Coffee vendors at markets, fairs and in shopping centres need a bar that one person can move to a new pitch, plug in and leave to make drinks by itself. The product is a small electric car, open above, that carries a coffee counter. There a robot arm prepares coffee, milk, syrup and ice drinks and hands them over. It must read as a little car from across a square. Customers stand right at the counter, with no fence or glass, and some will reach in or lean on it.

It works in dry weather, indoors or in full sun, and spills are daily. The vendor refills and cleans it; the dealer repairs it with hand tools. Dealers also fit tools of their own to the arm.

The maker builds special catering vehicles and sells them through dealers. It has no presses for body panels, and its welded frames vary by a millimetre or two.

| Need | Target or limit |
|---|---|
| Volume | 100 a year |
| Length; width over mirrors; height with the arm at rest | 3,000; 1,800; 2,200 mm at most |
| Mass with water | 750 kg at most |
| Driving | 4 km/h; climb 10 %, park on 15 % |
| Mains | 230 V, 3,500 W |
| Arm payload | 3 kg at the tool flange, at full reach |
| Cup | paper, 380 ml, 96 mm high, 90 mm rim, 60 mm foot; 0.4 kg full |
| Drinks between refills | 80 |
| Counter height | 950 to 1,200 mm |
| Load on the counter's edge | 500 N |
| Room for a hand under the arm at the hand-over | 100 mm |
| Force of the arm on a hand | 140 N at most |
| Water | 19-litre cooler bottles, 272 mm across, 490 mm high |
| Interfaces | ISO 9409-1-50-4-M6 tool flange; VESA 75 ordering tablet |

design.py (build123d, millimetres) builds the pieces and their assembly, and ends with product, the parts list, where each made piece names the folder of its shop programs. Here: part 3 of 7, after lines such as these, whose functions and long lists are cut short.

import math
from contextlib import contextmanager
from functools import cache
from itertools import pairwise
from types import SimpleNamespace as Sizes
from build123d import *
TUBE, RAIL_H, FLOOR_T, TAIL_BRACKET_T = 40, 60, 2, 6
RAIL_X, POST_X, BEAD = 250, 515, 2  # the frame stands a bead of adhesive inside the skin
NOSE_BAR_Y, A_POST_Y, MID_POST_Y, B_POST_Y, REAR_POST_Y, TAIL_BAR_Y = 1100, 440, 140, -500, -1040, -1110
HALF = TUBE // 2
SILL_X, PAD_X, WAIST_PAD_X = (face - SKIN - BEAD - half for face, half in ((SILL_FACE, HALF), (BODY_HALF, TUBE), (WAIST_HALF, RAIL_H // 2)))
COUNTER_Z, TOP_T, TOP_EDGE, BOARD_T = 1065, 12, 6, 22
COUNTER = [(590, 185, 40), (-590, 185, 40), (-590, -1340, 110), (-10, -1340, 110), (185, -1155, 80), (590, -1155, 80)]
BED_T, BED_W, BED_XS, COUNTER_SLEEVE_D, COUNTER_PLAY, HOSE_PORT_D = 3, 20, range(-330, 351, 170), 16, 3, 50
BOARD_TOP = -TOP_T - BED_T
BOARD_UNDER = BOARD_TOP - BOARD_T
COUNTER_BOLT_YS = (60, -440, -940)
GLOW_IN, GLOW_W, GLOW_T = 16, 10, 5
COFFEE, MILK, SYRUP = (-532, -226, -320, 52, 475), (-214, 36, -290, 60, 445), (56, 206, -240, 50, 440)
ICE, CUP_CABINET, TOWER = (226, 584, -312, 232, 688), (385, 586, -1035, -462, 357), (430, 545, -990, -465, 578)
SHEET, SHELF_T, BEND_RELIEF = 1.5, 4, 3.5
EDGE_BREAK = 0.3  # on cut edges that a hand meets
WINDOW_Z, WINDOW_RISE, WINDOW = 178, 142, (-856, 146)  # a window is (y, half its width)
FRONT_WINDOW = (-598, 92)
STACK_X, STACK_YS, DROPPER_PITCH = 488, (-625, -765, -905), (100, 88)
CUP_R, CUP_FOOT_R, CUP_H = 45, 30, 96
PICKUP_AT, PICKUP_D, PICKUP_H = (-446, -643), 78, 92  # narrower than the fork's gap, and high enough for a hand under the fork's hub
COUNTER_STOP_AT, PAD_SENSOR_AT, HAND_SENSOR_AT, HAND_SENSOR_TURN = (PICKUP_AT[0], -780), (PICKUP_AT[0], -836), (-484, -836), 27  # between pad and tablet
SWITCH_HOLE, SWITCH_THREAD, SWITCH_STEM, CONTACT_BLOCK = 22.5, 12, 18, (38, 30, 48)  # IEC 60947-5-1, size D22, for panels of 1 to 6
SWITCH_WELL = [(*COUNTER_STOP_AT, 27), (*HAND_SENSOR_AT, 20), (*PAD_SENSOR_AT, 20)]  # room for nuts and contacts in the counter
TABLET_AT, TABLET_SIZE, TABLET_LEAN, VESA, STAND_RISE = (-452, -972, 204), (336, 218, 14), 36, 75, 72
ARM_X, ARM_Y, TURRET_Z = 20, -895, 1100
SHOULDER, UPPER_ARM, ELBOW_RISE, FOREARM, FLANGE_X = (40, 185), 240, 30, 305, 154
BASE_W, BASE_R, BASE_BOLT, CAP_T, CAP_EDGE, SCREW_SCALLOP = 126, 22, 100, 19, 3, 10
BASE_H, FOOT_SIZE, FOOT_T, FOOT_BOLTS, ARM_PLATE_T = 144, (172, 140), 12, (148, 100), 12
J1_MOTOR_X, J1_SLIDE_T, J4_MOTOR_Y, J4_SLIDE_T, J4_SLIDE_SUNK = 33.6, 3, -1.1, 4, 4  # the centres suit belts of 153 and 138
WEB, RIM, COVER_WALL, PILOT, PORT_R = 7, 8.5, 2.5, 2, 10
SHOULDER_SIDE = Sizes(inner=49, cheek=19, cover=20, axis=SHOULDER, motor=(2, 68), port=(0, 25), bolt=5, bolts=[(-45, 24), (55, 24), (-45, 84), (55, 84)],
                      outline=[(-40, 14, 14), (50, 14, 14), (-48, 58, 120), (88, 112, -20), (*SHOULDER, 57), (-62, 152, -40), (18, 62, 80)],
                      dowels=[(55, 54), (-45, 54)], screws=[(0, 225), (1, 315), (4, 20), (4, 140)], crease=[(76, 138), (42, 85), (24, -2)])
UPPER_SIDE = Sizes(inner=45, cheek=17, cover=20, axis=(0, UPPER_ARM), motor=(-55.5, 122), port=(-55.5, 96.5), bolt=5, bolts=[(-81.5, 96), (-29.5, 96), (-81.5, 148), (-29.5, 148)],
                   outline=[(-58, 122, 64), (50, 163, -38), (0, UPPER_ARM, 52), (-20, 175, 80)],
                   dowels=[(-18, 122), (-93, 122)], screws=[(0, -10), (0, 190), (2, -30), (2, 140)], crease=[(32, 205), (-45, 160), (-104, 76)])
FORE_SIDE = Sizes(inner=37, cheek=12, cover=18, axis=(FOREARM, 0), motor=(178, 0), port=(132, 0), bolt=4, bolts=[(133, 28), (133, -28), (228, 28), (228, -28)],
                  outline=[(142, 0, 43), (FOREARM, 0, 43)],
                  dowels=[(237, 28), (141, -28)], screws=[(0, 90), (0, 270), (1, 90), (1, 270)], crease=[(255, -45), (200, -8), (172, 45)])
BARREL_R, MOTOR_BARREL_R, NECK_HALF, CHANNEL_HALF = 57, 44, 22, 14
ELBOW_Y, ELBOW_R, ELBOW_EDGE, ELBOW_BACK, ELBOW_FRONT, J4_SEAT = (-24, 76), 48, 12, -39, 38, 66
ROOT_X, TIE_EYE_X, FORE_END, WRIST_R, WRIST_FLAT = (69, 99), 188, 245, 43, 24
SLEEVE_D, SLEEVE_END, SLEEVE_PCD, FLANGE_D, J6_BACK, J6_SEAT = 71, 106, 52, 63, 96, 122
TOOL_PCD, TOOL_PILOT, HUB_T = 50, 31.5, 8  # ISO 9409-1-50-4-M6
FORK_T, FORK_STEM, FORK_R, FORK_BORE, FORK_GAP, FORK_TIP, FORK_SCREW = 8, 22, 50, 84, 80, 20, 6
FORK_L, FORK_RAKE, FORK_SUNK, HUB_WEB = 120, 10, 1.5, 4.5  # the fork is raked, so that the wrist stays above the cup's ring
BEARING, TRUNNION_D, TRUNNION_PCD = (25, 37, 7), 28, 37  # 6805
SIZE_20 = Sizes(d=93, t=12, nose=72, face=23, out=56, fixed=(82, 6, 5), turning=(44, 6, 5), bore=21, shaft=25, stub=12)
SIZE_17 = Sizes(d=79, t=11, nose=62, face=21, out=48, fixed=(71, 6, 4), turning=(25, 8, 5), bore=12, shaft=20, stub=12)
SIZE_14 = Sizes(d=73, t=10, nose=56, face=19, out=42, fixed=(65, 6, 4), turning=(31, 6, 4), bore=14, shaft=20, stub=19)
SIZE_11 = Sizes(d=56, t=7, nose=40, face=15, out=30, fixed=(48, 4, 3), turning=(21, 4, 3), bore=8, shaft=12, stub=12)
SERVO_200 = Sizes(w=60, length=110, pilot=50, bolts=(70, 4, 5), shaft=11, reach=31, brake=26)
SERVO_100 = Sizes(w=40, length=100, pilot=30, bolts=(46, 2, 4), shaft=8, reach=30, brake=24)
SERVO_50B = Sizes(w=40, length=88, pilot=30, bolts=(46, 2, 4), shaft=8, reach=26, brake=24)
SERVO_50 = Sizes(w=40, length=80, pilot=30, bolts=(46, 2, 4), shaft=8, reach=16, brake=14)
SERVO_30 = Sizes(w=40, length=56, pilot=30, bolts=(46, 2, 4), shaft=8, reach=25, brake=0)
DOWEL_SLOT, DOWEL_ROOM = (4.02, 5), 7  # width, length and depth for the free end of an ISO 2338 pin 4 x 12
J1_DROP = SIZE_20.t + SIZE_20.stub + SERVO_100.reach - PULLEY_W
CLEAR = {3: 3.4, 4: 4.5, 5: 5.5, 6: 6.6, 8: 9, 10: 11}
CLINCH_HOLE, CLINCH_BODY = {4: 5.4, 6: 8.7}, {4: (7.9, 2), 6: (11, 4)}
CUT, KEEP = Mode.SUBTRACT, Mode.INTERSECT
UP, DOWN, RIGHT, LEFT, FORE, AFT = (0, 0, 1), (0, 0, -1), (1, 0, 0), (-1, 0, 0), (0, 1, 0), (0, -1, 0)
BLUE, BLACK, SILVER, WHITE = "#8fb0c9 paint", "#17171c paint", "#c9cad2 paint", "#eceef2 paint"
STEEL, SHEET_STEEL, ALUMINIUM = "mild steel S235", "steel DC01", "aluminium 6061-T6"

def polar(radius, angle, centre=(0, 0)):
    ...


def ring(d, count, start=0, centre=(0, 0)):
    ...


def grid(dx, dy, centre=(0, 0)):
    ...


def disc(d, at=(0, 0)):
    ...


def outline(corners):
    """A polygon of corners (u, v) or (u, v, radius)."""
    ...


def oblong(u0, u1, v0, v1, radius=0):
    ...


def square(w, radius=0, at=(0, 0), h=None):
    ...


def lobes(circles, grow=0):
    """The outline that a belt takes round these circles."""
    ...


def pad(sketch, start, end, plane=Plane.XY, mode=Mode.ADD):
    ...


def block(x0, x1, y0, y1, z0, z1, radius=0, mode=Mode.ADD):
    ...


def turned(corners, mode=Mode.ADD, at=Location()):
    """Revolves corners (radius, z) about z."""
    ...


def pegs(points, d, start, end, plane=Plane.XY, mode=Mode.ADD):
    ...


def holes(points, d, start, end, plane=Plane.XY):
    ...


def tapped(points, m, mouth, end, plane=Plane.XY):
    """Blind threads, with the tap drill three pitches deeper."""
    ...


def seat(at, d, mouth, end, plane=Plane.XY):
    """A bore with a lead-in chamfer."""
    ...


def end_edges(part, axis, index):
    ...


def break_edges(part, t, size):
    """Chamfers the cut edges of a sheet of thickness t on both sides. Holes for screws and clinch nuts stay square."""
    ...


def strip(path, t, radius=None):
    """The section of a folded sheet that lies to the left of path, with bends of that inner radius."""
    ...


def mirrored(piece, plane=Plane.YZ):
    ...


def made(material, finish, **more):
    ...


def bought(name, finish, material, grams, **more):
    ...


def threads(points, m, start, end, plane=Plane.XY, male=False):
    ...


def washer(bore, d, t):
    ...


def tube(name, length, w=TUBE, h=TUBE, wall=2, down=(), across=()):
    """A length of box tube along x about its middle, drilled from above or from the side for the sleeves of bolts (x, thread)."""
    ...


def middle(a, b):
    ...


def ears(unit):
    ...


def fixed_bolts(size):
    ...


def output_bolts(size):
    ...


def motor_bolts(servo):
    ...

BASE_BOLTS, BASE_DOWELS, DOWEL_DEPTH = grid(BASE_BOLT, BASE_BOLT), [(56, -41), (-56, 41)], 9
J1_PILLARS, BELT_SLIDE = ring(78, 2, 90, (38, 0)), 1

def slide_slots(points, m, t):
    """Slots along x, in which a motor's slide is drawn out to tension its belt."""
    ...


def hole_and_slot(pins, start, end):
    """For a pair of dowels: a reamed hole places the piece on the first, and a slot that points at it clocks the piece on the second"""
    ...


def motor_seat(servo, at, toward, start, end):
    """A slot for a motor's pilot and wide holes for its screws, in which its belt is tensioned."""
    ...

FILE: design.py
@made(STEEL, "zinc steel")
def make_j1_motor_slide():  # it hangs from the cap on two pillars, between which the belt lies open
    pillars = [(x - J1_MOTOR_X, y) for x, y in J1_PILLARS]
    with BuildPart() as part:
        pad(lobes([(-16, -18, 6), (*pillars[1], 8), (16, -18, 6), (16, 18, 6), (*pillars[0], 8), (-16, 18, 6)]), 0, J1_SLIDE_T)
        holes([(0, 0)], SERVO_100.pilot + 0.4, 0, J1_SLIDE_T)
        holes(motor_bolts(SERVO_100), CLEAR[4], 0, J1_SLIDE_T)
        slide_slots(pillars, 5, J1_SLIDE_T)
    return part.part


@bought("steel spacer 12 x 5.3 x 40", "zinc steel", "steel", 28)
def make_slide_pillar():
    return washer(5.3, 12, J1_DROP - J1_SLIDE_T)


# One socket takes 18 phases, 10 brake cores and the earth, the other 24 encoder cores and 6 screens; neither takes the other's plug
BASE_SOCKETS, SOCKET_D, SOCKET_ENDS = ring(50, 2, 90, (-14, 0)), 38, (-44, 6)


def socket_screws(*sockets):
    return [p for at in sockets for p in grid(36.5, 36.5, at)[::3]]


@made(ALUMINIUM, SILVER)
def make_base_foot():
    with BuildPart() as part:
        pad(square(FOOT_SIZE[0], 12, h=FOOT_SIZE[1]), 0, FOOT_T)
        holes(grid(*FOOT_BOLTS), CLEAR[8], 0, FOOT_T)
        holes(BASE_BOLTS, CLEAR[5], 0, FOOT_T)
        holes(BASE_BOLTS, 10, 0, 6)
        holes(BASE_SOCKETS, SOCKET_D + 0.5, 0, FOOT_T)
        holes(socket_screws(*BASE_SOCKETS), 4, 0, FOOT_T)
        hole_and_slot(BASE_DOWELS, FOOT_T, FOOT_T - DOWEL_ROOM)
        holes([(J1_MOTOR_X, 0)], CLEAR[8], 0, FOOT_T)  # a drain
    return part.part


def arm_socket():
    with BuildPart() as part:
        pad(square(46, 5), -3, 0)
        pad(disc(SOCKET_D), *SOCKET_ENDS)
        holes(socket_screws((0, 0)), CLEAR[4], -3, 0)
    return part.part


@bought("keyed circular socket, shell 23, 37 poles of 13 A, pin contacts, with its plug", "zinc steel", "zinc", 90)
def make_arm_connector():
    return arm_socket()


@bought("keyed circular socket, shell 23, 37 poles of 13 A, reverse sex, with its plug", "zinc steel", "zinc", 90)
def make_feedback_connector():
    return arm_socket()


@made(ALUMINIUM, SILVER)
def make_base_cap():
    with BuildPart() as part:
        pad(square(BASE_W, BASE_R), 0, CAP_T)
        fillet(end_edges(part, Axis.Z, -1), CAP_EDGE)
        seat((0, 0), SIZE_20.nose, 0, CAP_T)
        tapped(fixed_bolts(SIZE_20), 5, 0, 11)
        tapped(J1_PILLARS, 5, 0, 13.5)
        hole_and_slot(BASE_DOWELS, 0, DOWEL_ROOM)
        holes(BASE_BOLTS, CLEAR[5], 0, CAP_T)
        holes(BASE_BOLTS, 10, CAP_T - 8, CAP_T)
    return part.part


# ======== Cheeks and covers. Each forked link has a belt side, toward z, and a cable side


def rim_screws(side):
    return [polar(side.outline[k][2] - RIM / 2, angle, side.outline[k]) for k, angle in side.screws]


def cheek(side):
    with BuildPart() as part:
        pad(lobes(side.outline), 0, side.cheek)
        pad(lobes(side.outline, -RIM), WEB, side.cheek, mode=CUT)
        holes(side.bolts, CLEAR[side.bolt], 0, WEB)
        hole_and_slot(side.dowels, 0, WEB)  # cut in one set-up with the bore, so that a joint's two bearings line up
        holes(side.bolts, 2 * side.bolt, WEB, side.cheek)
        tapped(rim_screws(side), 3, side.cheek, side.cheek - 7)
    return part.part


def belt_cheek(side, size, servo):
    with BuildPart() as part:
        add(cheek(side))
        seat(side.axis, size.nose, WEB, 0)
        holes(fixed_bolts(size), size.fixed[2], 0, WEB, Plane.XY.shift_origin(side.axis))
        motor_seat(servo, side.motor, side.axis, 0, WEB)
    return part.part


def trunnion_bolts(at=(0, 0)):
    return ring(TRUNNION_PCD, 4, 45, at)


def cable_cheek(side, servo):
    with BuildPart() as part:
        add(mirrored(cheek(side), Plane.XY))
        seat(side.axis, TRUNNION_D, -WEB, 0)
        holes(trunnion_bolts(side.axis), 3, -WEB, 0)
        pad(square(servo.w + 3, 5.5, side.motor) + lobes([(*side.port, PORT_R), (*side.motor, PORT_R)]), -WEB, 0, mode=CUT)
    return part.part


def cover(side):
    """A bevelled lid, with a crease across its face and a scallop at each screw."""
    skirt, bevel, top = side.cover - 10, 8, side.cover
    start, knee, end = (Vector(p) for p in side.crease)
    away = 2 * (end - start).rotate(Axis.Z, 90)
    lower = Face(Wire([Edge.make_three_point_arc(start, knee, end), *(Edge.make_line(a, b) for a, b in pairwise([end, end + away, start + away, start]))]))
    with BuildPart() as part:
        loft([Pos(0, 0, z) * lobes(side.outline, grow) for z, grow in ((0, -0.6), (skirt, -0.6), (top - 3, -bevel / 2), (top, -bevel))], ruled=True)
        with BuildPart(mode=CUT):
            loft([Pos(0, 0, z) * lobes(side.outline, grow - COVER_WALL) for z, grow in ((0, -0.6), (skirt, -0.6), (top - 3, -bevel / 2 - 1))], ruled=True)
            holes(rim_screws(side), SCREW_SCALLOP + 4, 0, top)
        pad(lower, top - 1, top, mode=CUT)
        holes(rim_screws(side), CLEAR[3], 0, top)
        holes(rim_screws(side), SCREW_SCALLOP, 7, top)
    return part.part


@made(ALUMINIUM, SILVER)
def make_shoulder_belt_cheek():
    return belt_cheek(SHOULDER_SIDE, SIZE_20, SERVO_200)


@made(ALUMINIUM, SILVER)
def make_shoulder_cable_cheek():
    return cable_cheek(SHOULDER_SIDE, SERVO_200)


@made("PA12", SILVER)
def make_shoulder_belt_cover():
    return cover(SHOULDER_SIDE)


@made("PA12", SILVER)
def make_shoulder_cable_cover():
    return mirrored(make_shoulder_belt_cover(), Plane.XY)


@made(ALUMINIUM, SILVER)
def make_upper_belt_cheek():
    return belt_cheek(UPPER_SIDE, SIZE_17, SERVO_100)


@made(ALUMINIUM, SILVER)
def make_upper_cable_cheek():
    return cable_cheek(UPPER_SIDE, SERVO_100)


@made("PA12", SILVER)
def make_upper_belt_cover():
    return cover(UPPER_SIDE)


@made("PA12", SILVER)
def make_upper_cable_cover():
    return mirrored(make_upper_belt_cover(), Plane.XY)


@made(ALUMINIUM, SILVER)
def make_forearm_belt_cheek():
    return belt_cheek(FORE_SIDE, SIZE_11, SERVO_50B)


@made(ALUMINIUM, SILVER)
def make_forearm_cable_cheek():
    return cable_cheek(FORE_SIDE, SERVO_50B)


@made("PA12", SILVER)
def make_forearm_belt_cover():
    return cover(FORE_SIDE)


@made("PA12", SILVER)
def make_forearm_cable_cover():
    return mirrored(make_forearm_belt_cover(), Plane.XY)


@made(ALUMINIUM, "aluminium")
def make_trunnion():
    r, end = BEARING[0] / 2 + 0.005, WEB + 1 + BEARING[2]
    with BuildPart() as part:
        turned([(10.5, -3), (22, -3), (22, 0), (TRUNNION_D / 2 - 0.02, 0), (TRUNNION_D / 2 - 0.02, WEB + 1), (r, WEB + 1), (r, end - 0.5), (r - 0.5, end), (10, end), (9.5, end - 0.5), (9.5, -2)])
        holes(trunnion_bolts(), CLEAR[3], -3, 0)
    return part.part


def liner(bore, length, flange):
    """It keeps the leads off a bore's edges, and off the fast hollow shaft of a reducer."""
    r = bore / 2
    with BuildPart() as part:
        turned([(r - 1.5, -length), (r - 0.5, -length), (r - 0.5, -10), (r - 0.15, -10), (r - 0.15, 0), (flange / 2, 0), (flange / 2, 1.5), (r - 0.7, 1.5), (r - 1.5, 0.5)])
    return part.part


@made("PA12", "white plastic")
def make_trunnion_liner():
    return liner(19, 19, 25)


@made("PA12", "white plastic")
def make_j1_cable_tube():
    return liner(SIZE_20.bore, SIZE_20.face + J1_DROP + 1, TURRET_BORE - 1)


@made("PA12", "white plastic")
def make_j4_cable_tube():
    return liner(SIZE_14.bore, J4_SEAT + SIZE_14.t + SIZE_14.face - ELBOW_FRONT + 1, 15.6)


# ======== The arm's links

OUTPUT_WEB, ELBOW_WEB, TURRET_FLOOR, TURRET_BORE, TURRET_TOP = 6, 5, 10, 26, 100
TURRET_LID_AT, TURRET_LID_PITCH = (0, 6), (64, 98)  # across and along the link


def output_face(side, size):
    return side.inner + WEB - size.face


def output_seat(side, size):
    """The recess, pilot and bolt circle by which a link sits on a reducer's output."""
    face = output_face(side, size)
    holes([(0, 0)], size.nose + 2, face + PILOT, side.inner)
    seat((0, 0), size.out, face + PILOT, face)
    holes(output_bolts(size), CLEAR[size.turning[2]], face - OUTPUT_WEB, face)


def bearing_seat(side, through):
    seat((0, 0), BEARING[1] - 0.02, 1 - side.inner, 1 - side.inner + BEARING[2])  # N7, for a 6805 bearing
    holes([(0, 0)], BEARING[1] - 3, 1 - side.inner, through)


@made(ALUMINIUM, SILVER)
def make_turret():
    half, plan = SHOULDER_SIDE.inner, Plane.ZX
    with BuildPart() as part:
        pad(lobes(SHOULDER_SIDE.outline) & oblong(-100, 100, 0, TURRET_TOP), -half, half)
        block(-36, 46, TURRET_FLOOR, 2 * TURRET_TOP, -half, half, 9, CUT)
        for way in (-1, 1):
            tapped(SHOULDER_SIDE.bolts, 5, way * half, way * (half - 11))
            holes(SHOULDER_SIDE.dowels, 4, way * half, way * (half - DOWEL_DEPTH))
        seat((0, 0), SIZE_20.out, 0, PILOT, plan)
        holes([(0, 0)], TURRET_BORE, 0, TURRET_FLOOR, plan)
        holes(ring(*SIZE_20.turning[:2], 30), CLEAR[5], 0, TURRET_FLOOR, plan)
        tapped(grid(*TURRET_LID_PITCH, TURRET_LID_AT), 3, TURRET_TOP, TURRET_TOP - 8, plan)
    return part.part


@made(SHEET_STEEL, BLACK)
def make_turret_lid():  # bedded in silicone, it keeps spills off the J2 motor and out of the base
    with BuildPart() as part:
        pad(square(2 * SHOULDER_SIDE.inner - 1, 2, TURRET_LID_AT, TURRET_LID_PITCH[1] + 14), 0, SHEET)
        holes(grid(*TURRET_LID_PITCH, TURRET_LID_AT), CLEAR[3], 0, SHEET)
    return part.part


UPPER_TIES, UPPER_DOWELS = [*ring(98, 3, 30), polar(37, 115, UPPER_SIDE.motor)], [polar(49, -30), polar(37, 70, UPPER_SIDE.motor)]


def upper_half():
    """Half of the upper arm: the shoulder barrel, the waist and the motor barrel, with the cable channel between them."""
    motor = UPPER_SIDE.motor
    with BuildPart() as part:
        pad(lobes([(0, 0, BARREL_R), (*motor, MOTOR_BARREL_R), (-104, 36, -48)]), 0, NECK_HALF)
        pad(disc(2 * BARREL_R), 0, SHOULDER_SIDE.inner - 1)
        pad(disc(2 * MOTOR_BARREL_R, motor), 0, UPPER_SIDE.inner)
        holes([motor], 62, 0, UPPER_SIDE.inner)
        holes([(0, 0)], 80, 0, output_face(SHOULDER_SIDE, SIZE_20) - OUTPUT_WEB)
        pad(lobes([(0, 0, 22), (*motor, 22)]), 0, CHANNEL_HALF, mode=CUT)
        tapped(UPPER_SIDE.bolts, 5, UPPER_SIDE.inner, UPPER_SIDE.inner - 11)
        holes(UPPER_SIDE.dowels, 4, UPPER_SIDE.inner, UPPER_SIDE.inner - DOWEL_DEPTH)
    return part.part


@made(ALUMINIUM, SILVER)
def make_upper_arm_belt_half():
    with BuildPart() as part:
        add(upper_half())
        output_seat(SHOULDER_SIDE, SIZE_20)
        holes(UPPER_DOWELS, 4, 0, DOWEL_DEPTH)
        tapped(UPPER_TIES, 5, 0, 12)
    return part.part


@made(ALUMINIUM, SILVER)
def make_upper_arm_cable_half():
    with BuildPart() as part:
        add(mirrored(upper_half(), Plane.XY))
        bearing_seat(SHOULDER_SIDE, 0)
        hole_and_slot(UPPER_DOWELS, 0, -DOWEL_ROOM)
        holes(UPPER_TIES, CLEAR[5], 0, -30)
        holes(UPPER_TIES, 9.5, -30, -SHOULDER_SIDE.inner)
    return part.part


ELBOW_HALF = UPPER_SIDE.inner - 1
ELBOW_BOLTS = grid(ELBOW_Y[1] - ELBOW_Y[0] - 22, 2 * ELBOW_HALF - 19, (sum(ELBOW_Y) / 2, 0))
ELBOW_DOWELS, J4_SLIDE_SCREWS = [(48, 36), (20, -37)], ring(52, 2, 90)


def elbow_side():
    return outline([(100, -ELBOW_R), (100, ELBOW_Y[1]), (-ELBOW_R, ELBOW_Y[1], 64), (-ELBOW_R, -ELBOW_R, ELBOW_R)])


def elbow_section():
    return oblong(*ELBOW_Y, -ELBOW_HALF, ELBOW_HALF, ELBOW_EDGE)


@made(ALUMINIUM, SILVER)
def make_elbow():
    low, top = ELBOW_Y
    inner = output_face(UPPER_SIDE, SIZE_17) - ELBOW_WEB
    with BuildPart() as part:
        pad(elbow_side(), -ELBOW_HALF, ELBOW_HALF)
        fillet([e for k in (0, -1) for e in end_edges(part, Axis.Z, k) if e.center().X < 99], ELBOW_EDGE)
        pad(outline([(ELBOW_FRONT, 100), (ELBOW_FRONT, low - 8), (6, -ELBOW_R - 4), (110, -ELBOW_R - 4), (110, 100)]), -ELBOW_HALF, ELBOW_HALF, mode=CUT)
        for high, back in ((56, -24), (36, ELBOW_BACK)):  # room for the leads, and deeper for the J4 motor
            pad(oblong(low, high, -30, inner, 8.5), back, ELBOW_FRONT, Plane.YZ, CUT)
        output_seat(UPPER_SIDE, SIZE_17)
        bearing_seat(UPPER_SIDE, 0)
        tapped(ELBOW_BOLTS, 4, ELBOW_FRONT, ELBOW_FRONT - 9, Plane.YZ)
        holes(ELBOW_DOWELS, 4, ELBOW_FRONT, ELBOW_FRONT - DOWEL_DEPTH, Plane.YZ)
        tapped([(10, 60)], 4, -ELBOW_HALF, 7 - ELBOW_HALF)  # for a user's hose clip
    return part.part


@made(ALUMINIUM, "aluminium")
def make_j4_motor_slide():  # its screws stand beside the motor, so that they are reached with the belt on
    upper, lower = J4_SLIDE_SCREWS
    with BuildPart() as part:
        pad(lobes([(-15, -17, 5), (*lower, 5), (15, -17, 5), (15, 17, 5), (*upper, 5), (-15, 17, 5)]), 0, J4_SLIDE_T)
        holes([(0, 0)], SERVO_50.pilot + 0.1, 0, J4_SLIDE_T)
        holes(motor_bolts(SERVO_50), CLEAR[4], 0, J4_SLIDE_T)
        slide_slots(J4_SLIDE_SCREWS, 4, J4_SLIDE_T)
    return part.part


NOSE_L = J4_SEAT - ELBOW_FRONT


@made(ALUMINIUM, SILVER)
def make_elbow_nose():
    axis, low, ledge = (ELBOW_RISE, 0), ELBOW_Y[0] + 1.5, J4_SLIDE_SUNK + J4_SLIDE_T
    slide_room = [(low, 22.5, 5.5), (-3, 33, 5.5), (5, 33, 5.5), (26, 21, 5.5)]
    with BuildPart() as part:
        pad(elbow_section(), 0, NOSE_L + PILOT)
        fillet(end_edges(part, Axis.Z, -1), CAP_EDGE)
        block(low, 52, -22, 22, 0, NOSE_L - WEB, 5.5, CUT)
        pad(outline([*slide_room, *[(x, -y, r) for x, y, r in slide_room[::-1]]]), 0, ledge, mode=CUT)
        tapped(J4_SLIDE_SCREWS, 4, ledge, ledge + 10, Plane.XY.shift_origin((J4_MOTOR_Y, 0)))
        seat(axis, SIZE_14.d + 0.05, NOSE_L + PILOT, NOSE_L)
        holes([axis], 34, 0, NOSE_L)
        tapped(fixed_bolts(SIZE_14), 4, NOSE_L, NOSE_L - 8, Plane.XY.shift_origin(axis))
        hole_and_slot(ELBOW_DOWELS, 0, DOWEL_ROOM)
        holes(ELBOW_BOLTS, CLEAR[4], 0, NOSE_L)
        holes(ELBOW_BOLTS, 8, NOSE_L - 6, NOSE_L + PILOT)
    return part.part

@made(ALUMINIUM, SILVER)
def make_forearm_root():
    (back, front), face, pilot = ROOT_X, J4_SEAT + SIZE_14.t + SIZE_14.face, SIZE_14.out / 2
    with BuildPart() as part:
        turned([(38.5, back), (WRIST_R - 0.5, back), (WRIST_R, back + 0.5), (WRIST_R, front - 2), (WRIST_R - 2, front), (10.98, front), (10.98, front + 2.5), (10.5, front + 3), (8, front + 3),
                (8, face), (pilot, face), (pilot, face - PILOT + 0.5), (pilot + 0.5, face - PILOT), (38.5, face - PILOT)])
        holes(output_bolts(SIZE_14), CLEAR[4], face, front)
    return part.part


@made(ALUMINIUM, SILVER)
def make_forearm():
    back, half = ROOT_X[1], FORE_SIDE.inner
    room = [(back + WEB, 28, 7), (128, 28, 7), (128, 20, 0), (146, 20, 4), (146, 37, 7), (218, 37, 7), (218, 20, 4), (FORE_END - WEB, 20, 7)]
    with BuildPart() as part:
        pad(outline([(back, -WRIST_R, 10), (FORE_END, -WRIST_R, 3), (FORE_END, WRIST_R, 3), (back, WRIST_R, 10)]), -half, half)
        pad(outline([*room, *[(x, -y, r) for x, y, r in room[::-1]]]), -half, half, mode=CUT)
        for way in (-1, 1):
            tapped(FORE_SIDE.bolts, 4, way * half, way * (half - 10))
            holes(FORE_SIDE.dowels, 4, way * half, way * (half - DOWEL_DEPTH))
        holes([(TIE_EYE_X, 0)], 4, 0, WRIST_R, Plane.XZ)
        seat((0, 0), 22, back, back + WEB, Plane.YZ)
        holes(output_bolts(SIZE_14), CLEAR[4], back, back + WEB, Plane.YZ)
        holes(output_bolts(SIZE_14), 8, FORE_END - 2 * WEB, FORE_END, Plane.YZ)
    return part.part


@bought("screw-in cable tie eye M4", "stainless steel", "stainless steel 304", 5, threads=threads([(0, 0)], 4, 0, -5, male=True))
def make_tie_eye():
    with BuildPart() as part:
        pad(oblong(-8, 8, 0, 12, 3) - oblong(-5, 5, 4, 9, 1), -3, 3, Plane.XZ)
        pad(disc(4), -5, 0)
    return part.part


SLEEVE_BOLTS = ring(SLEEVE_PCD, 4, 45)
SLEEVE_SCREWS = [Plane((0, 0, SLEEVE_END - 5), UP, (*polar(1, a), 0)) for a in range(0, 360, 90)]


@made(ALUMINIUM, SILVER)
def make_wrist_barrel():
    half = FORE_SIDE.inner - 1
    with BuildPart() as part:
        pad(disc(2 * WRIST_R) & oblong(-WRIST_R, WRIST_FLAT, -WRIST_R, WRIST_R), -half, half)
        output_seat(FORE_SIDE, SIZE_11)
        bearing_seat(FORE_SIDE, output_face(FORE_SIDE, SIZE_11) - OUTPUT_WEB)
        seat((0, 0), 20, WRIST_FLAT, 0, Plane.YZ)
        tapped(SLEEVE_BOLTS, 4, WRIST_FLAT, WRIST_FLAT - 8, Plane.YZ)
    return part.part


@made(ALUMINIUM, SILVER)
def make_wrist_sleeve():
    r, bore, floor = SLEEVE_D / 2, FLANGE_D / 2, WRIST_FLAT + 5
    with BuildPart() as part:
        turned([(7, WRIST_FLAT - 3), (9.5, WRIST_FLAT - 3), (9.98, WRIST_FLAT - 2.5), (9.98, WRIST_FLAT), (r, WRIST_FLAT), (r, SLEEVE_END - 1), (r - 1, SLEEVE_END),
                (bore + 0.5, SLEEVE_END), (bore, SLEEVE_END - 0.5), (bore, floor), (7, floor)])
        holes(SLEEVE_BOLTS, CLEAR[4], WRIST_FLAT, floor)
        for plane in SLEEVE_SCREWS:
            holes([(0, 0)], CLEAR[3], bore - 1, r, plane)
    return part.part


@made(ALUMINIUM, SILVER)
def make_j6_housing():
    r, bore, end = FLANGE_D / 2 - 0.02, SIZE_11.d / 2 + 0.025, J6_SEAT + SIZE_11.t + SIZE_11.face - PILOT - 1
    with BuildPart() as part:
        turned([(15.5, J6_BACK), (r - 0.5, J6_BACK), (r, J6_BACK + 0.5), (r, end - 0.5), (r - 0.5, end), (bore + 0.5, end), (bore, end - 0.5), (bore, J6_SEAT), (15, J6_SEAT), (15, J6_BACK + 0.5)])
        holes(motor_bolts(SERVO_30), CLEAR[4], J6_BACK, J6_SEAT)
        holes(motor_bolts(SERVO_30), 8, J6_SEAT - 8, J6_SEAT)
        tapped(ring(*SIZE_11.fixed[:2]), 3, J6_SEAT, J6_SEAT - 7)
        for plane in SLEEVE_SCREWS:
            tapped([(0, 0)], 3, r, r - 7, plane)
    return part.part


TOOL_BOLTS, TOOL_DOWEL, J6_FACE = ring(TOOL_PCD, 4, 45), (TOOL_PCD / 2, 0), J6_SEAT + SIZE_11.t + SIZE_11.face


@made(ALUMINIUM, SILVER)
def make_tool_flange():
    """Its face is ISO 9409-1-50-4-M6."""
    r, back, pilot = FLANGE_D / 2, J6_FACE - PILOT, SIZE_11.out / 2
    with BuildPart() as part:
        turned([(4, J6_FACE), (pilot, J6_FACE), (pilot, back + 0.5), (pilot + 0.5, back), (r - 0.5, back), (r, back + 0.5), (r, FLANGE_X - 0.5), (r - 0.5, FLANGE_X),
                (TOOL_PILOT / 2 + 0.5, FLANGE_X), (TOOL_PILOT / 2, FLANGE_X - 0.5), (TOOL_PILOT / 2, FLANGE_X - 6), (4, FLANGE_X - 6)])
        holes([(0, 0)], 13, back, FLANGE_X)
        holes(ring(*SIZE_11.turning[:2], 45), CLEAR[3], back, FLANGE_X)
        holes([*TOOL_BOLTS, TOOL_DOWEL], 6, back, FLANGE_X)
    return part.part


FORK_SCREWS, FORK_SEAT = ring(2 * FORK_SCREW, 2, 90), Plane(Pos(0, 0, HUB_T - FORK_SUNK) * Rot(0, -FORK_RAKE, 0))
FORK_POCKET = [(0, way * FORK_STEM / 2, FORK_T / 2 + 0.1) for way in (-1, 1)]


@made(ALUMINIUM, SILVER)
def make_fork_hub():
    r, pilot = FLANGE_D / 2, TOOL_PILOT / 2 - 0.02
    with BuildPart() as part:
        turned([(0, -2.5), (pilot - 0.5, -2.5), (pilot, -2), (pilot, 0), (r - 0.5, 0), (r, 0.5), (r, HUB_T - 0.5), (r - 0.5, HUB_T), (0, HUB_T)])
        holes(TOOL_BOLTS, CLEAR[6], 0, HUB_T)
        holes([TOOL_DOWEL], 6.1, 0, HUB_T)
        pad(lobes(FORK_POCKET), 0, HUB_T, FORK_SEAT, CUT)
        holes(FORK_SCREWS, CLEAR[4], -HUB_WEB, 0, FORK_SEAT)
        holes(FORK_SCREWS, 8, -2 * HUB_T, -HUB_WEB, FORK_SEAT)
    return part.part


@made(ALUMINIUM, SILVER)
def make_cup_fork():
    """The cup's taper seats in the ring, whose middle is the origin."""
    root, stem = -FORK_L, FORK_STEM / 2
    with BuildPart() as part:
        shape = lobes([(root - 20, 0, stem), (-88, -stem - 59, -60), (0, 0, FORK_R), (-88, stem + 59, -60)])
        pad((shape & oblong(root, FORK_TIP, -FORK_R, FORK_R)) - disc(FORK_BORE) - oblong(0, FORK_R, -FORK_GAP / 2, FORK_GAP / 2), -FORK_T / 2, FORK_T / 2)
        fillet(part.edges().filter_by(Axis.Z).group_by(Axis.X)[-1], 3)
        tapped(ring(2 * FORK_SCREW, 2), 4, root, root + 11, Plane.YZ)
    return part.part


def dowel(d, length):
    with BuildPart() as part:
        pad(disc(d), 0, length)
        chamfer(part.edges().filter_by(GeomType.CIRCLE), 0.3)
    return part.part


@bought("ISO2338 4x12", "steel", "steel", 1.2)
def make_dowel_4():
    return dowel(4, 12)


@bought("ISO2338 6x16", "steel", "steel", 3.5)
def make_dowel_6():
    return dowel(6, 16)


# ======== Counter. Heights count from its top

STAND_SCREWS = ring(120, 2, 90, (TABLET_AT[0] - 10, TABLET_AT[1] + 30))
CABINET_SCREWS = grid(128, 380, (484, -750))
CABINET_PORT, TABLET_PORT, GLOW_PORT = (556, middle(*STACK_YS[1:])), (TABLET_AT[0] + 50, TABLET_AT[1] + 135), (150, COUNTER[0][1] - GLOW_IN - GLOW_W / 2)
LIGHT_PLATE, LIGHT_PLATE_T = 244, 5


def feet(box):
    return [(middle(*box[:2]), box[2] + 60), (middle(*box[:2]), box[3] - 125)]


def port(box):
    """Where an appliance's cord and hoses come up through the counter"""
    return middle(*box[:2]), box[2] + 130


def counter_plan(inset=0):
    return Sketch([Face(outline(COUNTER).wire().offset_2d(-inset))]) if inset else outline(COUNTER)


def counter_screws():
    return [*(p for box in (COFFEE, MILK, SYRUP, ICE_MAKER) for p in feet(box)), *ICE_FACE_FEET, *ICE_BACK_FEET, *STAND_SCREWS, *CABINET_SCREWS]


def arm_opening(grow=0):
    """The whole arm lifts out here"""
    return square(FOOT_SIZE[0] + 12 + 2 * grow, 12 + grow, (ARM_X, ARM_Y), FOOT_SIZE[1] + 12 + 2 * grow)


def counter_holes(screw_hole=COUNTER_SLEEVE_D + 2 * COUNTER_PLAY):
    holes(counter_screws(), screw_hole, BOARD_UNDER, 0)
    holes([GLOW_PORT], CLEAR[6], BOARD_UNDER, 0)
    holes([port(MILK), port(SYRUP), CABINET_PORT], 40, BOARD_UNDER, 0)
    holes([port(COFFEE), port(ICE_MAKER)], HOSE_PORT_D, BOARD_UNDER, 0)
    holes([TABLET_PORT], CLEAR[10], BOARD_UNDER, 0)
    pad(lobes(SWITCH_WELL) + arm_opening(), BOARD_UNDER, 0, mode=CUT)


COUNTER_BOLTS = [(side * POST_X, y) for side in (-1, 1) for y in COUNTER_BOLT_YS]
TEE_NUT_D, TEE_NUT_Z = 7.5, BOARD_TOP - 5


@made("plywood", BLACK)
def make_counter_board():
    with BuildPart() as part:
        pad(counter_plan(), BOARD_UNDER, BOARD_TOP)
        counter_holes(CLEAR[6])
        holes(COUNTER_BOLTS, TEE_NUT_D, BOARD_UNDER, 0)
        holes(COUNTER_BOLTS, 20, TEE_NUT_Z, 0)
    return part.part


@bought("pronged drive-in nut M6 x 12", "zinc steel", "steel", 5, threads=threads([(0, 0)], 6, 1.5, -10.5))
def make_tee_nut():
    with BuildPart() as part:
        pad(disc(19) - disc(6), 0, 1.5)
        pad(disc(TEE_NUT_D) - disc(6), -10.5, 0)
    return part.part


@bought("elastic MS polymer adhesive for acrylic, beads 20 x 3", "black rubber", "TPU", 1000)
def make_counter_bed():
    with BuildPart() as part:
        for x in BED_XS:
            pad(counter_plan(BED_W) & square(BED_W, 0, (x, 0), 4000), BOARD_TOP, -TOP_T)
        pad(counter_plan(1) - counter_plan(1 + BED_W), BOARD_TOP, -TOP_T)
        pad(arm_opening(BED_W), BOARD_TOP, -TOP_T)
        counter_holes()
    return part.part


@bought("aluminium spacer 16 x 6.6 x 15", "aluminium", "aluminium", 7)
def make_counter_sleeve():
    return washer(CLEAR[6], COUNTER_SLEEVE_D, -BOARD_TOP)


@made("acrylic", "#14111c plastic")
def make_counter_top():
    with BuildPart() as part:
        pad(counter_plan(), -TOP_T, 0)
        fillet(end_edges(part, Axis.Z, -1), TOP_EDGE)
        pad(counter_plan(GLOW_IN) - counter_plan(GLOW_IN + GLOW_W), -GLOW_T, 0, mode=CUT)
        pad(square(LIGHT_PLATE + 1, 7, (ARM_X, ARM_Y)), -LIGHT_PLATE_T, 0, mode=CUT)
        counter_holes()
    return part.part


@bought("violet LED neon strip 24 V 30 W, 9 x 5", "#b45ad6 plastic", "PVC", 280)
def make_edge_light():
    with BuildPart() as part:
        pad(counter_plan(GLOW_IN + 0.5) - counter_plan(GLOW_IN + GLOW_W - 0.5), -GLOW_T, 0)
    return part.part


@bought("white LED neon strip 24 V 24 W, 16 x 8", "white plastic", "PVC", 480)
def make_underlight():
    w, back = SILL_X + 8, -1128
    with BuildPart() as part:
        pad(strip([(-w, MID_POST_Y), (-w, back), (w, back), (w, MID_POST_Y)], 8, 140), BOARD_UNDER - 16, BOARD_UNDER)
    return part.part


@made("acrylic", "#a9b0ee plastic")
def make_light_plate():  # in two halves that close round the arm's base
    with BuildPart() as part:
        pad((square(LIGHT_PLATE, 7) - square(BASE_W + COUNTER_PLAY, BASE_R)) & oblong(-LIGHT_PLATE, LIGHT_PLATE, 0.1, LIGHT_PLATE), 0, LIGHT_PLATE_T)
    return part.part


@made("acrylic", "#eef1fa plastic")
def make_pickup_pad():
    r = PICKUP_D / 2
    with BuildPart() as part:
        turned([(0, 0), (r, 0), (r, PICKUP_H - 2), (r - 2, PICKUP_H), (CUP_FOOT_R + 5, PICKUP_H), (CUP_FOOT_R + 5, PICKUP_H - 2), (0, PICKUP_H - 2)])
    return part.part


@bought("paper cup 380 ml", "#c9a476 paint", "card", 12, prop=True)
def make_cup():
    with BuildPart() as part:
        turned([(0, 0), (CUP_FOOT_R, 0), (CUP_R - 2, CUP_H - 3), (CUP_R, CUP_H - 3), (CUP_R, CUP_H), (CUP_R - 2.6, CUP_H), (CUP_FOOT_R - 0.5, 4), (0, 4)])
    return part.part


@bought("cup lid 90", "white plastic", "PP", 3, prop=True)
def make_cup_lid():
    with BuildPart() as part:
        turned([(CUP_R - 0.03, -4), (CUP_R + 1.5, -4), (CUP_R + 1.5, 2), (CUP_R - 4, 3), (CUP_R - 7, 13, 2), (0, 13), (0, 12), (CUP_R - 8, 12), (CUP_R - 5, 0), (CUP_R - 0.03, 0)])
    return part.part


# ======== Tablet

TABLET = Plane(TABLET_AT, AFT, Vector(LEFT).rotate(Axis.Y, TABLET_LEAN))
TABLET_UNIT = "13.3 inch touch terminal 24 V 18 W, VESA 75"


def screen_glass(size, room=0):
    return square(size[0] - 10 + 2 * room, 6 + room, h=size[1] - 10 + 2 * room)


@bought(TABLET_UNIT, "aluminium", "aluminium", 1000, threads=threads(grid(VESA, VESA), 4, 0, 8))
def make_tablet():
    w, h, t = TABLET_SIZE
    with BuildPart() as part:
        pad(square(w, 10, h=h), 0, t)
        fillet(end_edges(part, Axis.Z, 0), 4)
        pad(screen_glass(TABLET_SIZE, 1.2), t - 2, t, mode=CUT)
        holes(grid(VESA, VESA), 4, 0, 8)
    return part.part


@bought(TABLET_UNIT, "#3a3c50 plastic", "glass", 250)
def make_tablet_screen():
    t = TABLET_SIZE[2]
    with BuildPart() as part:
        pad(screen_glass(TABLET_SIZE), t - 2, t)
        pad(square(294, h=166), t - 0.4, t, mode=CUT)
    return part.part


@made(SHEET_STEEL, BLACK)
def make_tablet_stand(edge=EDGE_BREAK):
    """Its face is VESA 75. A tongue of its foot covers the well in the counter, and carries the stop button and the sensors."""
    x, y, z = TABLET_AT
    toe = x - (z - STAND_RISE) * math.tan(math.radians(TABLET_LEAN))
    with BuildPart() as part:
        pad(strip([polar(55, 90 - TABLET_LEAN, (x, z)), (toe, STAND_RISE), (toe, 0), (x + 55, 0)], SHELF_T, 8), -y - 115, -y + 115, Plane.XZ)
        pad(lobes([SWITCH_WELL[0], SWITCH_WELL[1], (HAND_SENSOR_AT[0], y, 20), (PAD_SENSOR_AT[0], y, 20)], 8), 0, SHELF_T)
        holes([at[:2] for at in SWITCH_WELL], SWITCH_HOLE, 0, SHELF_T)
        holes(grid(VESA, VESA), CLEAR[4], -SHELF_T, 0, TABLET)
        holes(STAND_SCREWS, CLINCH_HOLE[6], 0, SHELF_T)
        break_edges(part, SHELF_T, edge)
    return part.part


# ======== Appliances


def appliance(box, radius):
    """A casing with two tapped feet and a recess for its cord and hoses."""
    x0, x1, y0, y1, height = box
    block(x0, x1, y0, y1, 0, height, radius)
    holes(feet(box), 6, 0, 14)
    holes([port(box)], HOSE_PORT_D, 0, 12)


def back_cover(box, low, high):
    """The seam round a service cover that faces the windscreen, and its sunk screw heads."""
    x0, x1, _, y1, _ = box
    heads = [(x, z) for x in (x0 + 20, x1 - 20) for z in (low + 12, middle(low, high), high - 12)]
    pad(oblong(x0 + 9, x1 - 9, low, high, 4) - oblong(x0 + 11, x1 - 11, low + 2, high - 2, 2), -y1, 2 - y1, Plane.XZ, CUT)
    holes(heads, 10, -y1, 3 - y1, Plane.XZ)
    pegs(heads, 7, -y1, 3 - y1, Plane.XZ)


def foot_threads(box):
    return threads(feet(box), 6, 0, 14)


COFFEE_UNIT = "bean-to-cup coffee machine 230 V 2200 W with thermostat and thermal fuse"
COFFEE_X, TRAY_Y, TRAY_Z = middle(*COFFEE[:2]), COFFEE[2] - 120, (82, 118)
COFFEE_SCREEN, COFFEE_SCREEN_SIZE = Plane((COFFEE_X - 6, COFFEE[2] - 78, 420), RIGHT, Vector(AFT).rotate(Axis.X, -8)), (308, 176, 18)


@bought(COFFEE_UNIT, "#8e8d9a paint", "ABS", 14000, threads=foot_threads(COFFEE))
def make_coffee_machine():
    x0, x1, y0, _, height = COFFEE
    w, h, t = COFFEE_SCREEN_SIZE
    with BuildPart() as part:
        appliance(COFFEE, 8)
        pad(outline([(y0 + 10, 318), (y0 - 90, 345), (y0 - 72, height), (y0 + 10, height)]), x0, x1 - 8, Plane.YZ)
        pad(square(w, 10, h=h), -2, t, COFFEE_SCREEN)
        pad(screen_glass(COFFEE_SCREEN_SIZE, 1.2), t - 2, t, COFFEE_SCREEN, CUT)
        pad(oblong(-220, -34, 150, height + 1) - oblong(-218, -36, 152, height + 1), x0, x0 + 2, Plane.YZ, CUT)  # the water tank's seam
        pad(water_gauge(), x0, x0 + 3, Plane.YZ, CUT)
        pad(splash_plate(1), -y0 - 3, -y0, Plane.XZ, CUT)
        back_cover(COFFEE, 100, height - 40)
    return part.part


def splash_plate(room=0):
    return oblong(COFFEE[0] + 15 - room, COFFEE[1] - 15 + room, TRAY_Z[1] + 3 - room, 311 + room)


@bought(COFFEE_UNIT, "chrome", "stainless steel 304", 400)
def make_coffee_splash_plate():
    x0, x1, y0, *_ = COFFEE
    with BuildPart() as part:
        pad(splash_plate(), -y0 - 3, -y0, Plane.XZ)
        pad(oblong(x0, x1, 250, 254), -y0 - 2, -y0, Plane.XZ, CUT)  # the seam of the grounds drawer
    return part.part


def water_gauge():
    return lobes([(-177, 172, 7), (-177, 428, 7)])


@bought(COFFEE_UNIT, "black plastic", "PC", 20)
def make_water_gauge():
    with BuildPart() as part:
        pad(water_gauge(), COFFEE[0] + 1, COFFEE[0] + 3, Plane.YZ)
    return part.part


@bought(COFFEE_UNIT, "#1c2428 plastic", "glass", 200)
def make_coffee_screen():
    t = COFFEE_SCREEN_SIZE[2]
    with BuildPart() as part:
        pad(screen_glass(COFFEE_SCREEN_SIZE), t - 2, t, COFFEE_SCREEN)
        pad(square(226, h=132), t - 0.4, t, COFFEE_SCREEN, CUT)
    return part.part


@bought(COFFEE_UNIT, "#24262a plastic", "SAN", 500)
def make_bean_hopper():
    top, plan = COFFEE[4], square(158, 10, (COFFEE_X + 4, -33), 166)
    with BuildPart() as part:
        pad(plan, top, top + 84)
        pad(square(162, 12, (COFFEE_X + 4, -33), 170), top + 84, top + 94)
        block(COFFEE_X - 80, COFFEE_X - 70, -39, -27, top + 62, top + 94)
    return part.part


@bought(COFFEE_UNIT, "#2b2633 plastic", "ABS", 300)
def make_coffee_spout():
    y0 = COFFEE[2]
    with BuildPart() as part:
        pad(outline([(y0, 296), (y0 - 80, 296), (y0 - 80, 342.3), (y0, 320.7)]), COFFEE_X - 55, COFFEE_X + 55, Plane.YZ)
        pegs([(COFFEE_X + x, y0 - 60) for x in range(-30, 31, 20)], 10, 286, 296)
        pad(outline([(y0, 302), (y0 - 60, 302), (y0 - 60, 336.9), (y0, 320.7)]), COFFEE_X - 105, COFFEE_X - 55, Plane.YZ)  # the hot water outlet
        pegs([(COFFEE_X - 85, y0 - 40)], 10, 290, 302)
    return part.part


@bought(COFFEE_UNIT, "white plastic", "PC", 10)
def make_spout_lamp():
    with BuildPart() as part:
        pad(square(96, 8, (COFFEE_X, 320), 26), 80 - COFFEE[2], 83 - COFFEE[2], Plane.XZ)
    return part.part


@bought(COFFEE_UNIT, "black plastic", "PP", 150)
def make_water_filter():
    x0, _, _, y1, _ = COFFEE
    with BuildPart() as part:
        block(x0 + 8, x0 + 68, y1, y1 + 56, 0, 72, 10)
    return part.part


@bought(COFFEE_UNIT, "black plastic", "ABS", 700)
def make_drip_tray():
    with BuildPart() as part:
        pad(outline([(COFFEE[0] + 8, COFFEE[2]), (COFFEE[0] + 8, TRAY_Y + 6, 18), (COFFEE[1] - 8, TRAY_Y + 6, 18), (COFFEE[1] - 8, COFFEE[2])]), 0, TRAY_Z[0])
        block(COFFEE[0] + 12, COFFEE[1] - 12, TRAY_Y + 10, COFFEE[2] - 4, 4, TRAY_Z[0], 14, CUT)
    return part.part


@bought(COFFEE_UNIT, "#a9a6b8 paint", "stainless steel 304", 400)
def make_drip_grid():
    with BuildPart() as part:
        pad(outline([(COFFEE[0], COFFEE[2]), (COFFEE[0], TRAY_Y, 20), (COFFEE[1], TRAY_Y, 20), (COFFEE[1], COFFEE[2])]), *TRAY_Z)
        with Locations((COFFEE_X, middle(TRAY_Y, COFFEE[2]), middle(*TRAY_Z))), GridLocations(16, 0, 16, 1):
            Box(4, 84, 40, mode=CUT)
    return part.part


MILK_UNIT = "milk cooler 230 V 65 W, 2 to 4 C, with thermostat"


@bought(MILK_UNIT, "#9c9ca6 paint", "steel", 11000, threads=foot_threads(MILK))
def make_milk_cooler():
    with BuildPart() as part:
        appliance(MILK, 6)
        back_cover(MILK, 184, MILK[4] - 20)
        with Locations((middle(*MILK[:2]), MILK[3], 270)), Locations(*[(0, 0, 14 * k) for k in range(-5, 6)]):
            Box(120, 8, 6, mode=CUT)
        with Locations((middle(*MILK[:2]), MILK[3], 102)), Locations(*[(0, 0, 14 * k) for k in range(-5, 6)]):
            Box(226, 8, 6, mode=CUT)
    return part.part


@bought(MILK_UNIT, "#0e1014 plastic", "ABS", 1500)
def make_milk_cooler_door():
    x0, x1, y0, _, height = MILK
    with BuildPart() as part:
        block(x0, x1, y0 - 28, y0, 6, height, 5)
        pad(square(44, 3, (x1 - 80, height - 24), 20), 27 - y0, 28 - y0, Plane.XZ, CUT)
        pad(milk_window(1.5), 24 - y0, 28 - y0, Plane.XZ, CUT)
    return part.part


def milk_window(room=0):
    return square(110 + 2 * room, 8 + room, (MILK[1] - 95, 210), 360 + 2 * room)


@bought(MILK_UNIT, "#4a5560 plastic", "glass", 300)
def make_milk_cooler_window():
    with BuildPart() as part:
        pad(milk_window(), 24 - MILK[2], 27 - MILK[2], Plane.XZ)
    return part.part


@bought("syrup and topping dispenser 230 V 100 W", "#15161b paint", "steel", 5800, threads=foot_threads(SYRUP))
def make_syrup_dispenser():
    x0, x1, y0, _, height = SYRUP
    with BuildPart() as part:
        appliance(SYRUP, 6)
        block(x0, x1, y0, y0 + 90, height, height + 48, 6)
        block(x0 + 20, x1 - 20, y0 - 80, y0, 290, 350, 10)
        pegs(ring(30, 3, 90, (middle(x0, x1), y0 - 55)), 8, 276, 290)
    return part.part


# The condenser draws air through the right side and blows it into the room ahead of the machine, which it leaves by the cabinet's louvres and its open foot
ICE_MAKER, ICE_INTAKE = (ICE[0] + 10, ICE[1] - 10, ICE[2] + 10, ICE[3] - 42, ICE[4] - 28), (-250, 150, 50, 330)


@bought("air-cooled ice maker and dispenser 230 V 430 W, 60 kg a day", "#101c20 paint", "steel", 48000, threads=foot_threads(ICE_MAKER))
def make_ice_maker():
    x0, x1, y0, y1, _ = ICE_MAKER
    x, (back, front, low, high) = middle(x0, x1), ICE_INTAKE
    with BuildPart() as part:
        appliance(ICE_MAKER, 6)
        pad(oblong(x0, x1, y0, y1) - oblong(x0 + 26, x1 - 26, y0 + 26, y1 - 26, 6), 0, 14, mode=CUT)
        pad(square(250, 20, (x, 190), 250), -y0 - 120, -y0, Plane.XZ, CUT)
        pad(disc(56, ICE_CHUTE) - disc(48, ICE_CHUTE), 285, 316)
        holes([(x + 40 * k, 380) for k in range(-2, 3)], 14, -y0 - 2, -y0, Plane.XZ)
        pad(oblong(back - 4, front + 4, low - 4, high + 4, 8) - oblong(*ICE_INTAKE, 4), x1, ICE[1] - 2, Plane.YZ)  # a collar parts the intake from the warm air
        for z in range(low + 10, high, 20):
            block(x1 - 4, x1, back + 5, front - 5, z - 6, z + 6, mode=CUT)
            block(x0 + 30, x1 - 30, y1 - 4, y1, z + 294, z + 306, mode=CUT)
    return part.part


# ======== Cabinets

# The ice cabinet stands on its own flanges, clear of the machine; its right side comes off for cleaning the condenser
ICE_SEAM_Y, ICE_WALL_H, ICE_SKIRT, ICE_FLANGE, LID_PLAY = ICE[2] + 110, ICE[4] - 2 * SHEET, 24, 30, 0.5
ICE_WINDOW, ICE_CHUTE, ICE_LID_Z = (ICE[0] + 24, ICE[1] - 24, 24, 436), (middle(*ICE[:2]) - 50, ICE[2] + 55), ICE[4] - 14
ICE_FACE_FEET, ICE_BACK_FEET = [(x, ICE[2] + 18) for x in (290, 470)], [(ICE[0] + 18, y) for y in (-120, 80)]
ICE_LID_LEFT, ICE_LID_BACK = [(y, ICE_LID_Z) for y in (ICE[2] + 150, ICE[3] - 150)], [(x, ICE_LID_Z) for x in (ICE[0] + 60, ICE[1] - 60)]
ICE_FACE_NUTS, ICE_BACK_NUTS = ([(y, z) for z in (60, 330, 600)] for y in (ICE[2] + 18, ICE[3] - 18))


@made(SHEET_STEEL, "#23242c paint")
def make_ice_cabinet_face(edge=EDGE_BREAK):
    x0, x1, y0, _, _ = ICE
    with BuildPart() as part:
        pad(strip([(x0, ICE_SEAM_Y), (x0, y0), (x1, y0), (x1, y0 + ICE_FLANGE)], SHEET), BEND_RELIEF, ICE_WALL_H)
        pad(strip([(y0, ICE_FLANGE), (y0, 0), (y0 + ICE_FLANGE, 0)], SHEET), x0 + BEND_RELIEF, x1 - BEND_RELIEF, Plane.YZ)
        pad(oblong(*ICE_WINDOW, 8), -y0 - 2, -y0, Plane.XZ, CUT)
        holes(ICE_FACE_NUTS, CLINCH_HOLE[4], x1 - SHEET, x1, Plane.YZ)
        holes(ICE_FACE_FEET, CLINCH_HOLE[6], 0, SHEET)
        break_edges(part, SHEET, edge)
    return part.part


@made(SHEET_STEEL, "#23242c paint")
def make_ice_cabinet_back(edge=EDGE_BREAK):
    x0, x1, _, y1, height = ICE
    with BuildPart() as part:
        pad(strip([(x1, y1 - ICE_FLANGE), (x1, y1), (x0, y1), (x0, ICE_SEAM_Y)], SHEET), BEND_RELIEF, ICE_WALL_H)
        pad(strip([(x0, ICE_FLANGE), (x0, 0), (x0 + ICE_FLANGE, 0)], SHEET), BEND_RELIEF - y1, -ICE_SEAM_Y, Plane.XZ)
        holes(ICE_LID_LEFT, CLINCH_HOLE[4], x0, x0 + SHEET, Plane.YZ)
        holes(ICE_LID_BACK, CLINCH_HOLE[4], -y1, SHEET - y1, Plane.XZ)
        holes(ICE_BACK_NUTS, CLINCH_HOLE[4], x1 - SHEET, x1, Plane.YZ)
        holes(ICE_BACK_FEET, CLINCH_HOLE[6], 0, SHEET)
        for z in range(height - 168, height - 50, 16):
            pad(lobes([(x0 + 60, z, 4.5), (x1 - 60, z, 4.5)]), -y1, SHEET - y1, Plane.XZ, CUT)
        break_edges(part, SHEET, edge)
    return part.part


ICE_SIDE_SCREWS = ICE_FACE_NUTS + ICE_BACK_NUTS


@made(SHEET_STEEL, "#23242c paint")
def make_ice_cabinet_side(edge=EDGE_BREAK):
    back, front, low, high = ICE_INTAKE
    with BuildPart() as part:
        pad(oblong(ICE[2] + 3, ICE[3] - 3, BEND_RELIEF, ICE[4] - ICE_SKIRT - 1, 3), 0, SHEET)
        holes(ICE_SIDE_SCREWS, CLEAR[4], 0, SHEET)
        vents = [(middle(back, front) + 132 * k, z) for k in (-1, 0, 1) for z in range(low + 10, high, 20)]
        pad(Sketch([lobes([(y - 57, z, 4.5), (y + 57, z, 4.5)]).face() for y, z in vents]), 0, SHEET, mode=CUT)
        break_edges(part, SHEET, edge)
    return part.part


def folded_lid(x0, x1, y0, y1, top, skirt, front_skirt):
    """A sheet with four edges folded down, open at the corners."""
    pad(strip([(x1, top - skirt), (x1, top), (x0, top), (x0, top - skirt)], SHEET), BEND_RELIEF - y1, -y0 - BEND_RELIEF, Plane.XZ)
    pad(strip([(y1, top - front_skirt), (y1, top), (y0, top), (y0, top - skirt)], SHEET), x0 + BEND_RELIEF, x1 - BEND_RELIEF, Plane.YZ)


ICE_LID_OVER = SHEET + 2 * LID_PLAY


@made(SHEET_STEEL, "#23242c paint")
def make_ice_cabinet_lid(edge=EDGE_BREAK):
    """It bears on the two walls that it is screwed to, and has its play at the other two."""
    x0, x1, y0, y1, height = ICE
    with BuildPart() as part:
        folded_lid(x0 - SHEET, x1 + ICE_LID_OVER, y0 - ICE_LID_OVER, y1 + SHEET, height, ICE_SKIRT, ICE_SKIRT)
        holes(ICE_LID_LEFT, CLEAR[4], x0 - SHEET, x0, Plane.YZ)
        holes(ICE_LID_BACK, CLEAR[4], -y1 - SHEET, -y1, Plane.XZ)
        break_edges(part, SHEET, edge)
    return part.part


STOP_AT, RESET_AT, CABINET_R = (-560, 270), (-560, 205), 24


def cabinet_shelf():
    x0, x1, y0, y1, _ = CUP_CABINET
    edge = SHEET + 0.1
    return outline([(x0 + edge, y0 + edge, CABINET_R), (x1 - SHEET, y0 + edge), (x1 - SHEET, y1 - edge), (x0 + edge, y1 - edge, CABINET_R)])


@made(SHEET_STEEL, "#1d1b26 paint")
def make_cup_cabinet_face(edge=EDGE_BREAK):
    x0, x1, y0, y1, height = CUP_CABINET
    corners = [(0, 1), (-1, 0.45), (-1, -0.5), (0, -1), (1, -0.5), (1, 0.45)]
    with BuildPart() as part:
        pad(strip([(x1 - SHEET, y1), (x0, y1), (x0, y0), (x1 - SHEET, y0)], SHEET, CABINET_R), 0, height)
        for y, half in (WINDOW, FRONT_WINDOW):
            pad(outline([(y + u * half, WINDOW_Z + v * WINDOW_RISE, 45) for u, v in corners]), x0, x0 + 2, Plane.YZ, CUT)
        break_edges(part, SHEET, edge)
    return part.part


@made(SHEET_STEEL, "#1d1b26 paint")
def make_cup_cabinet_back(edge=EDGE_BREAK):
    _, _, y0, y1, height = CUP_CABINET
    with BuildPart() as part:
        pad(oblong(y0, y1, 0, height) - disc(SWITCH_HOLE, STOP_AT) - disc(SWITCH_HOLE, RESET_AT), 0, SHEET)
        break_edges(part, SHEET, edge)
    return part.part


@made(SHEET_STEEL, "#1d1b26 paint")
def make_cup_cabinet_floor():
    with BuildPart() as part:
        pad(cabinet_shelf() - disc(44, CABINET_PORT), 0, SHELF_T)
        holes(CABINET_SCREWS, CLINCH_HOLE[6], 0, SHELF_T)
    return part.part


# The sensor looks along the row of stacks, just under the fork
SENSOR, SENSOR_POST = (0, 150, 14, 32, 24), Plane((STACK_X, CUP_CABINET[2] + 20, SHELF_T), LEFT, FORE).location
DROPPER_H, CUP_LEDGE, DROPPER_SCREWS, CABINET_EARTH = 46, 40, grid(*DROPPER_PITCH)[::3], (520, CABINET_PORT[1])


@made(SHEET_STEEL, "#1d1b26 paint")
def make_sensor_post():
    with BuildPart() as part:
        pad(outline([(-40, 0), (40, 0), (14, SENSOR[1] + 36, 6), (-14, SENSOR[1] + 36, 6)]), -SHELF_T, 0)
        holes(ears(SENSOR), 4, -SHELF_T, 0)
    return part.part


@made(SHEET_STEEL, "#1d1b26 paint")
def make_cup_cabinet_shelf():
    with BuildPart() as part:
        pad(cabinet_shelf(), -SHELF_T, 0)
        holes([(STACK_X, y) for y in STACK_YS], 2 * CUP_R + 3, -SHELF_T, 0)
        holes([*((STACK_X + u, y + v) for y in STACK_YS for u, v in DROPPER_SCREWS), CABINET_EARTH], 4, -SHELF_T, 0)
    return part.part


# The tower's door is its far side, and wraps round the rear corner to two butt hinges
BUTT_R, BUTT_LEAF, BUTT_WEB, BUTT_KNUCKLES, BUTT_SCREWS, TOWER_OPENS = 4, 21, 1.6, range(-35, 35, 14), (19, 44), 180
TOWER_PIVOT, TOWER_HINGE_ZS = (TOWER[1] - 19, TOWER[2] - BUTT_R), (133, 495)
MAGNET, MAGNET_PITCH, CUP_GUIDE = (20, 3), 300, (2 * CUP_R + 8, 75, 420)  # two magnets keep the door shut
TOWER_NUTS, TOWER_DOOR_NUTS = ([p for z in TOWER_HINGE_ZS for p in grid(*BUTT_SCREWS, (TOWER_PIVOT[0], z))[k:k + 2]] for k in (0, 2))


@made(SHEET_STEEL, "#282a35 paint")
def make_cup_tower(edge=EDGE_BREAK):
    x0, x1, y0, y1, height = TOWER
    with BuildPart() as part:
        pad(strip([(x1 - SHEET, y1), (x0, y1), (x0, y0), (TOWER_PIVOT[0] - 1, y0)], SHEET), 0, height - BEND_RELIEF)
        pad(strip([(x1, height), (x0, height), (x0, 0)], SHEET), BEND_RELIEF - y1, -y0 - BEND_RELIEF, Plane.XZ)
        holes(TOWER_NUTS, CLINCH_HOLE[4], -y0 - SHEET, -y0, Plane.XZ)
        break_edges(part, SHEET, edge)
    return part.part


@made(SHEET_STEEL, "#282a35 paint")
def make_tower_door(edge=EDGE_BREAK):
    _, x1, y0, y1, height = TOWER
    with BuildPart() as part:
        pad(strip([(TOWER_PIVOT[0] + 1, y0), (x1, y0), (x1, y1 + 4), (x1 - 16, y1 + 4)], SHEET), 2, height - SHEET - 1.5)
        holes(TOWER_DOOR_NUTS, CLINCH_HOLE[4], -y0 - SHEET, -y0, Plane.XZ)
        break_edges(part, SHEET, edge)
    return part.part


def butt_leaf(way):
    pad(oblong(way * (BUTT_R + 0.5), way * BUTT_LEAF, 0, BUTT_R), BUTT_KNUCKLES.start, BUTT_KNUCKLES.stop - 0.1)
    for z in BUTT_KNUCKLES[way > 0::2]:
        pad(disc(2 * BUTT_R) + oblong(0, way * 2 * BUTT_R, 0, BUTT_R), z, z + BUTT_KNUCKLES.step - 0.1)
    holes(grid(*BUTT_SCREWS), CLEAR[4], -BUTT_R, 0, Plane.XZ)
    holes(grid(*BUTT_SCREWS), 8, BUTT_WEB - BUTT_R, 0, Plane.XZ)


TOWER_HINGE = "cabinet butt hinge 70 x 42 x 4"


@bought(TOWER_HINGE, BLACK, "zinc", 50)
def make_tower_hinge_pin():
    with BuildPart() as part:
        butt_leaf(-1)
        pad(disc(BUTT_R), BUTT_KNUCKLES.start, BUTT_KNUCKLES.stop)
    return part.part


@bought(TOWER_HINGE, BLACK, "zinc", 40)
def make_tower_hinge_eye():
    with BuildPart() as part:
        butt_leaf(1)
        holes([(0, 0)], BUTT_R + 0.1, BUTT_KNUCKLES.start, BUTT_KNUCKLES.stop)
    return part.part


@made(STEEL, "#282a35 paint")
def make_magnet_rail():
    return tube("magnet_rail", MAGNET_PITCH + TUBE, HALF, HALF, 1.5)


@bought("MAGNET 20x3", "chrome", "steel", 7)
def make_door_magnet():
    with BuildPart() as part:
        pad(disc(MAGNET[0]), 0, MAGNET[1])
    return part.part
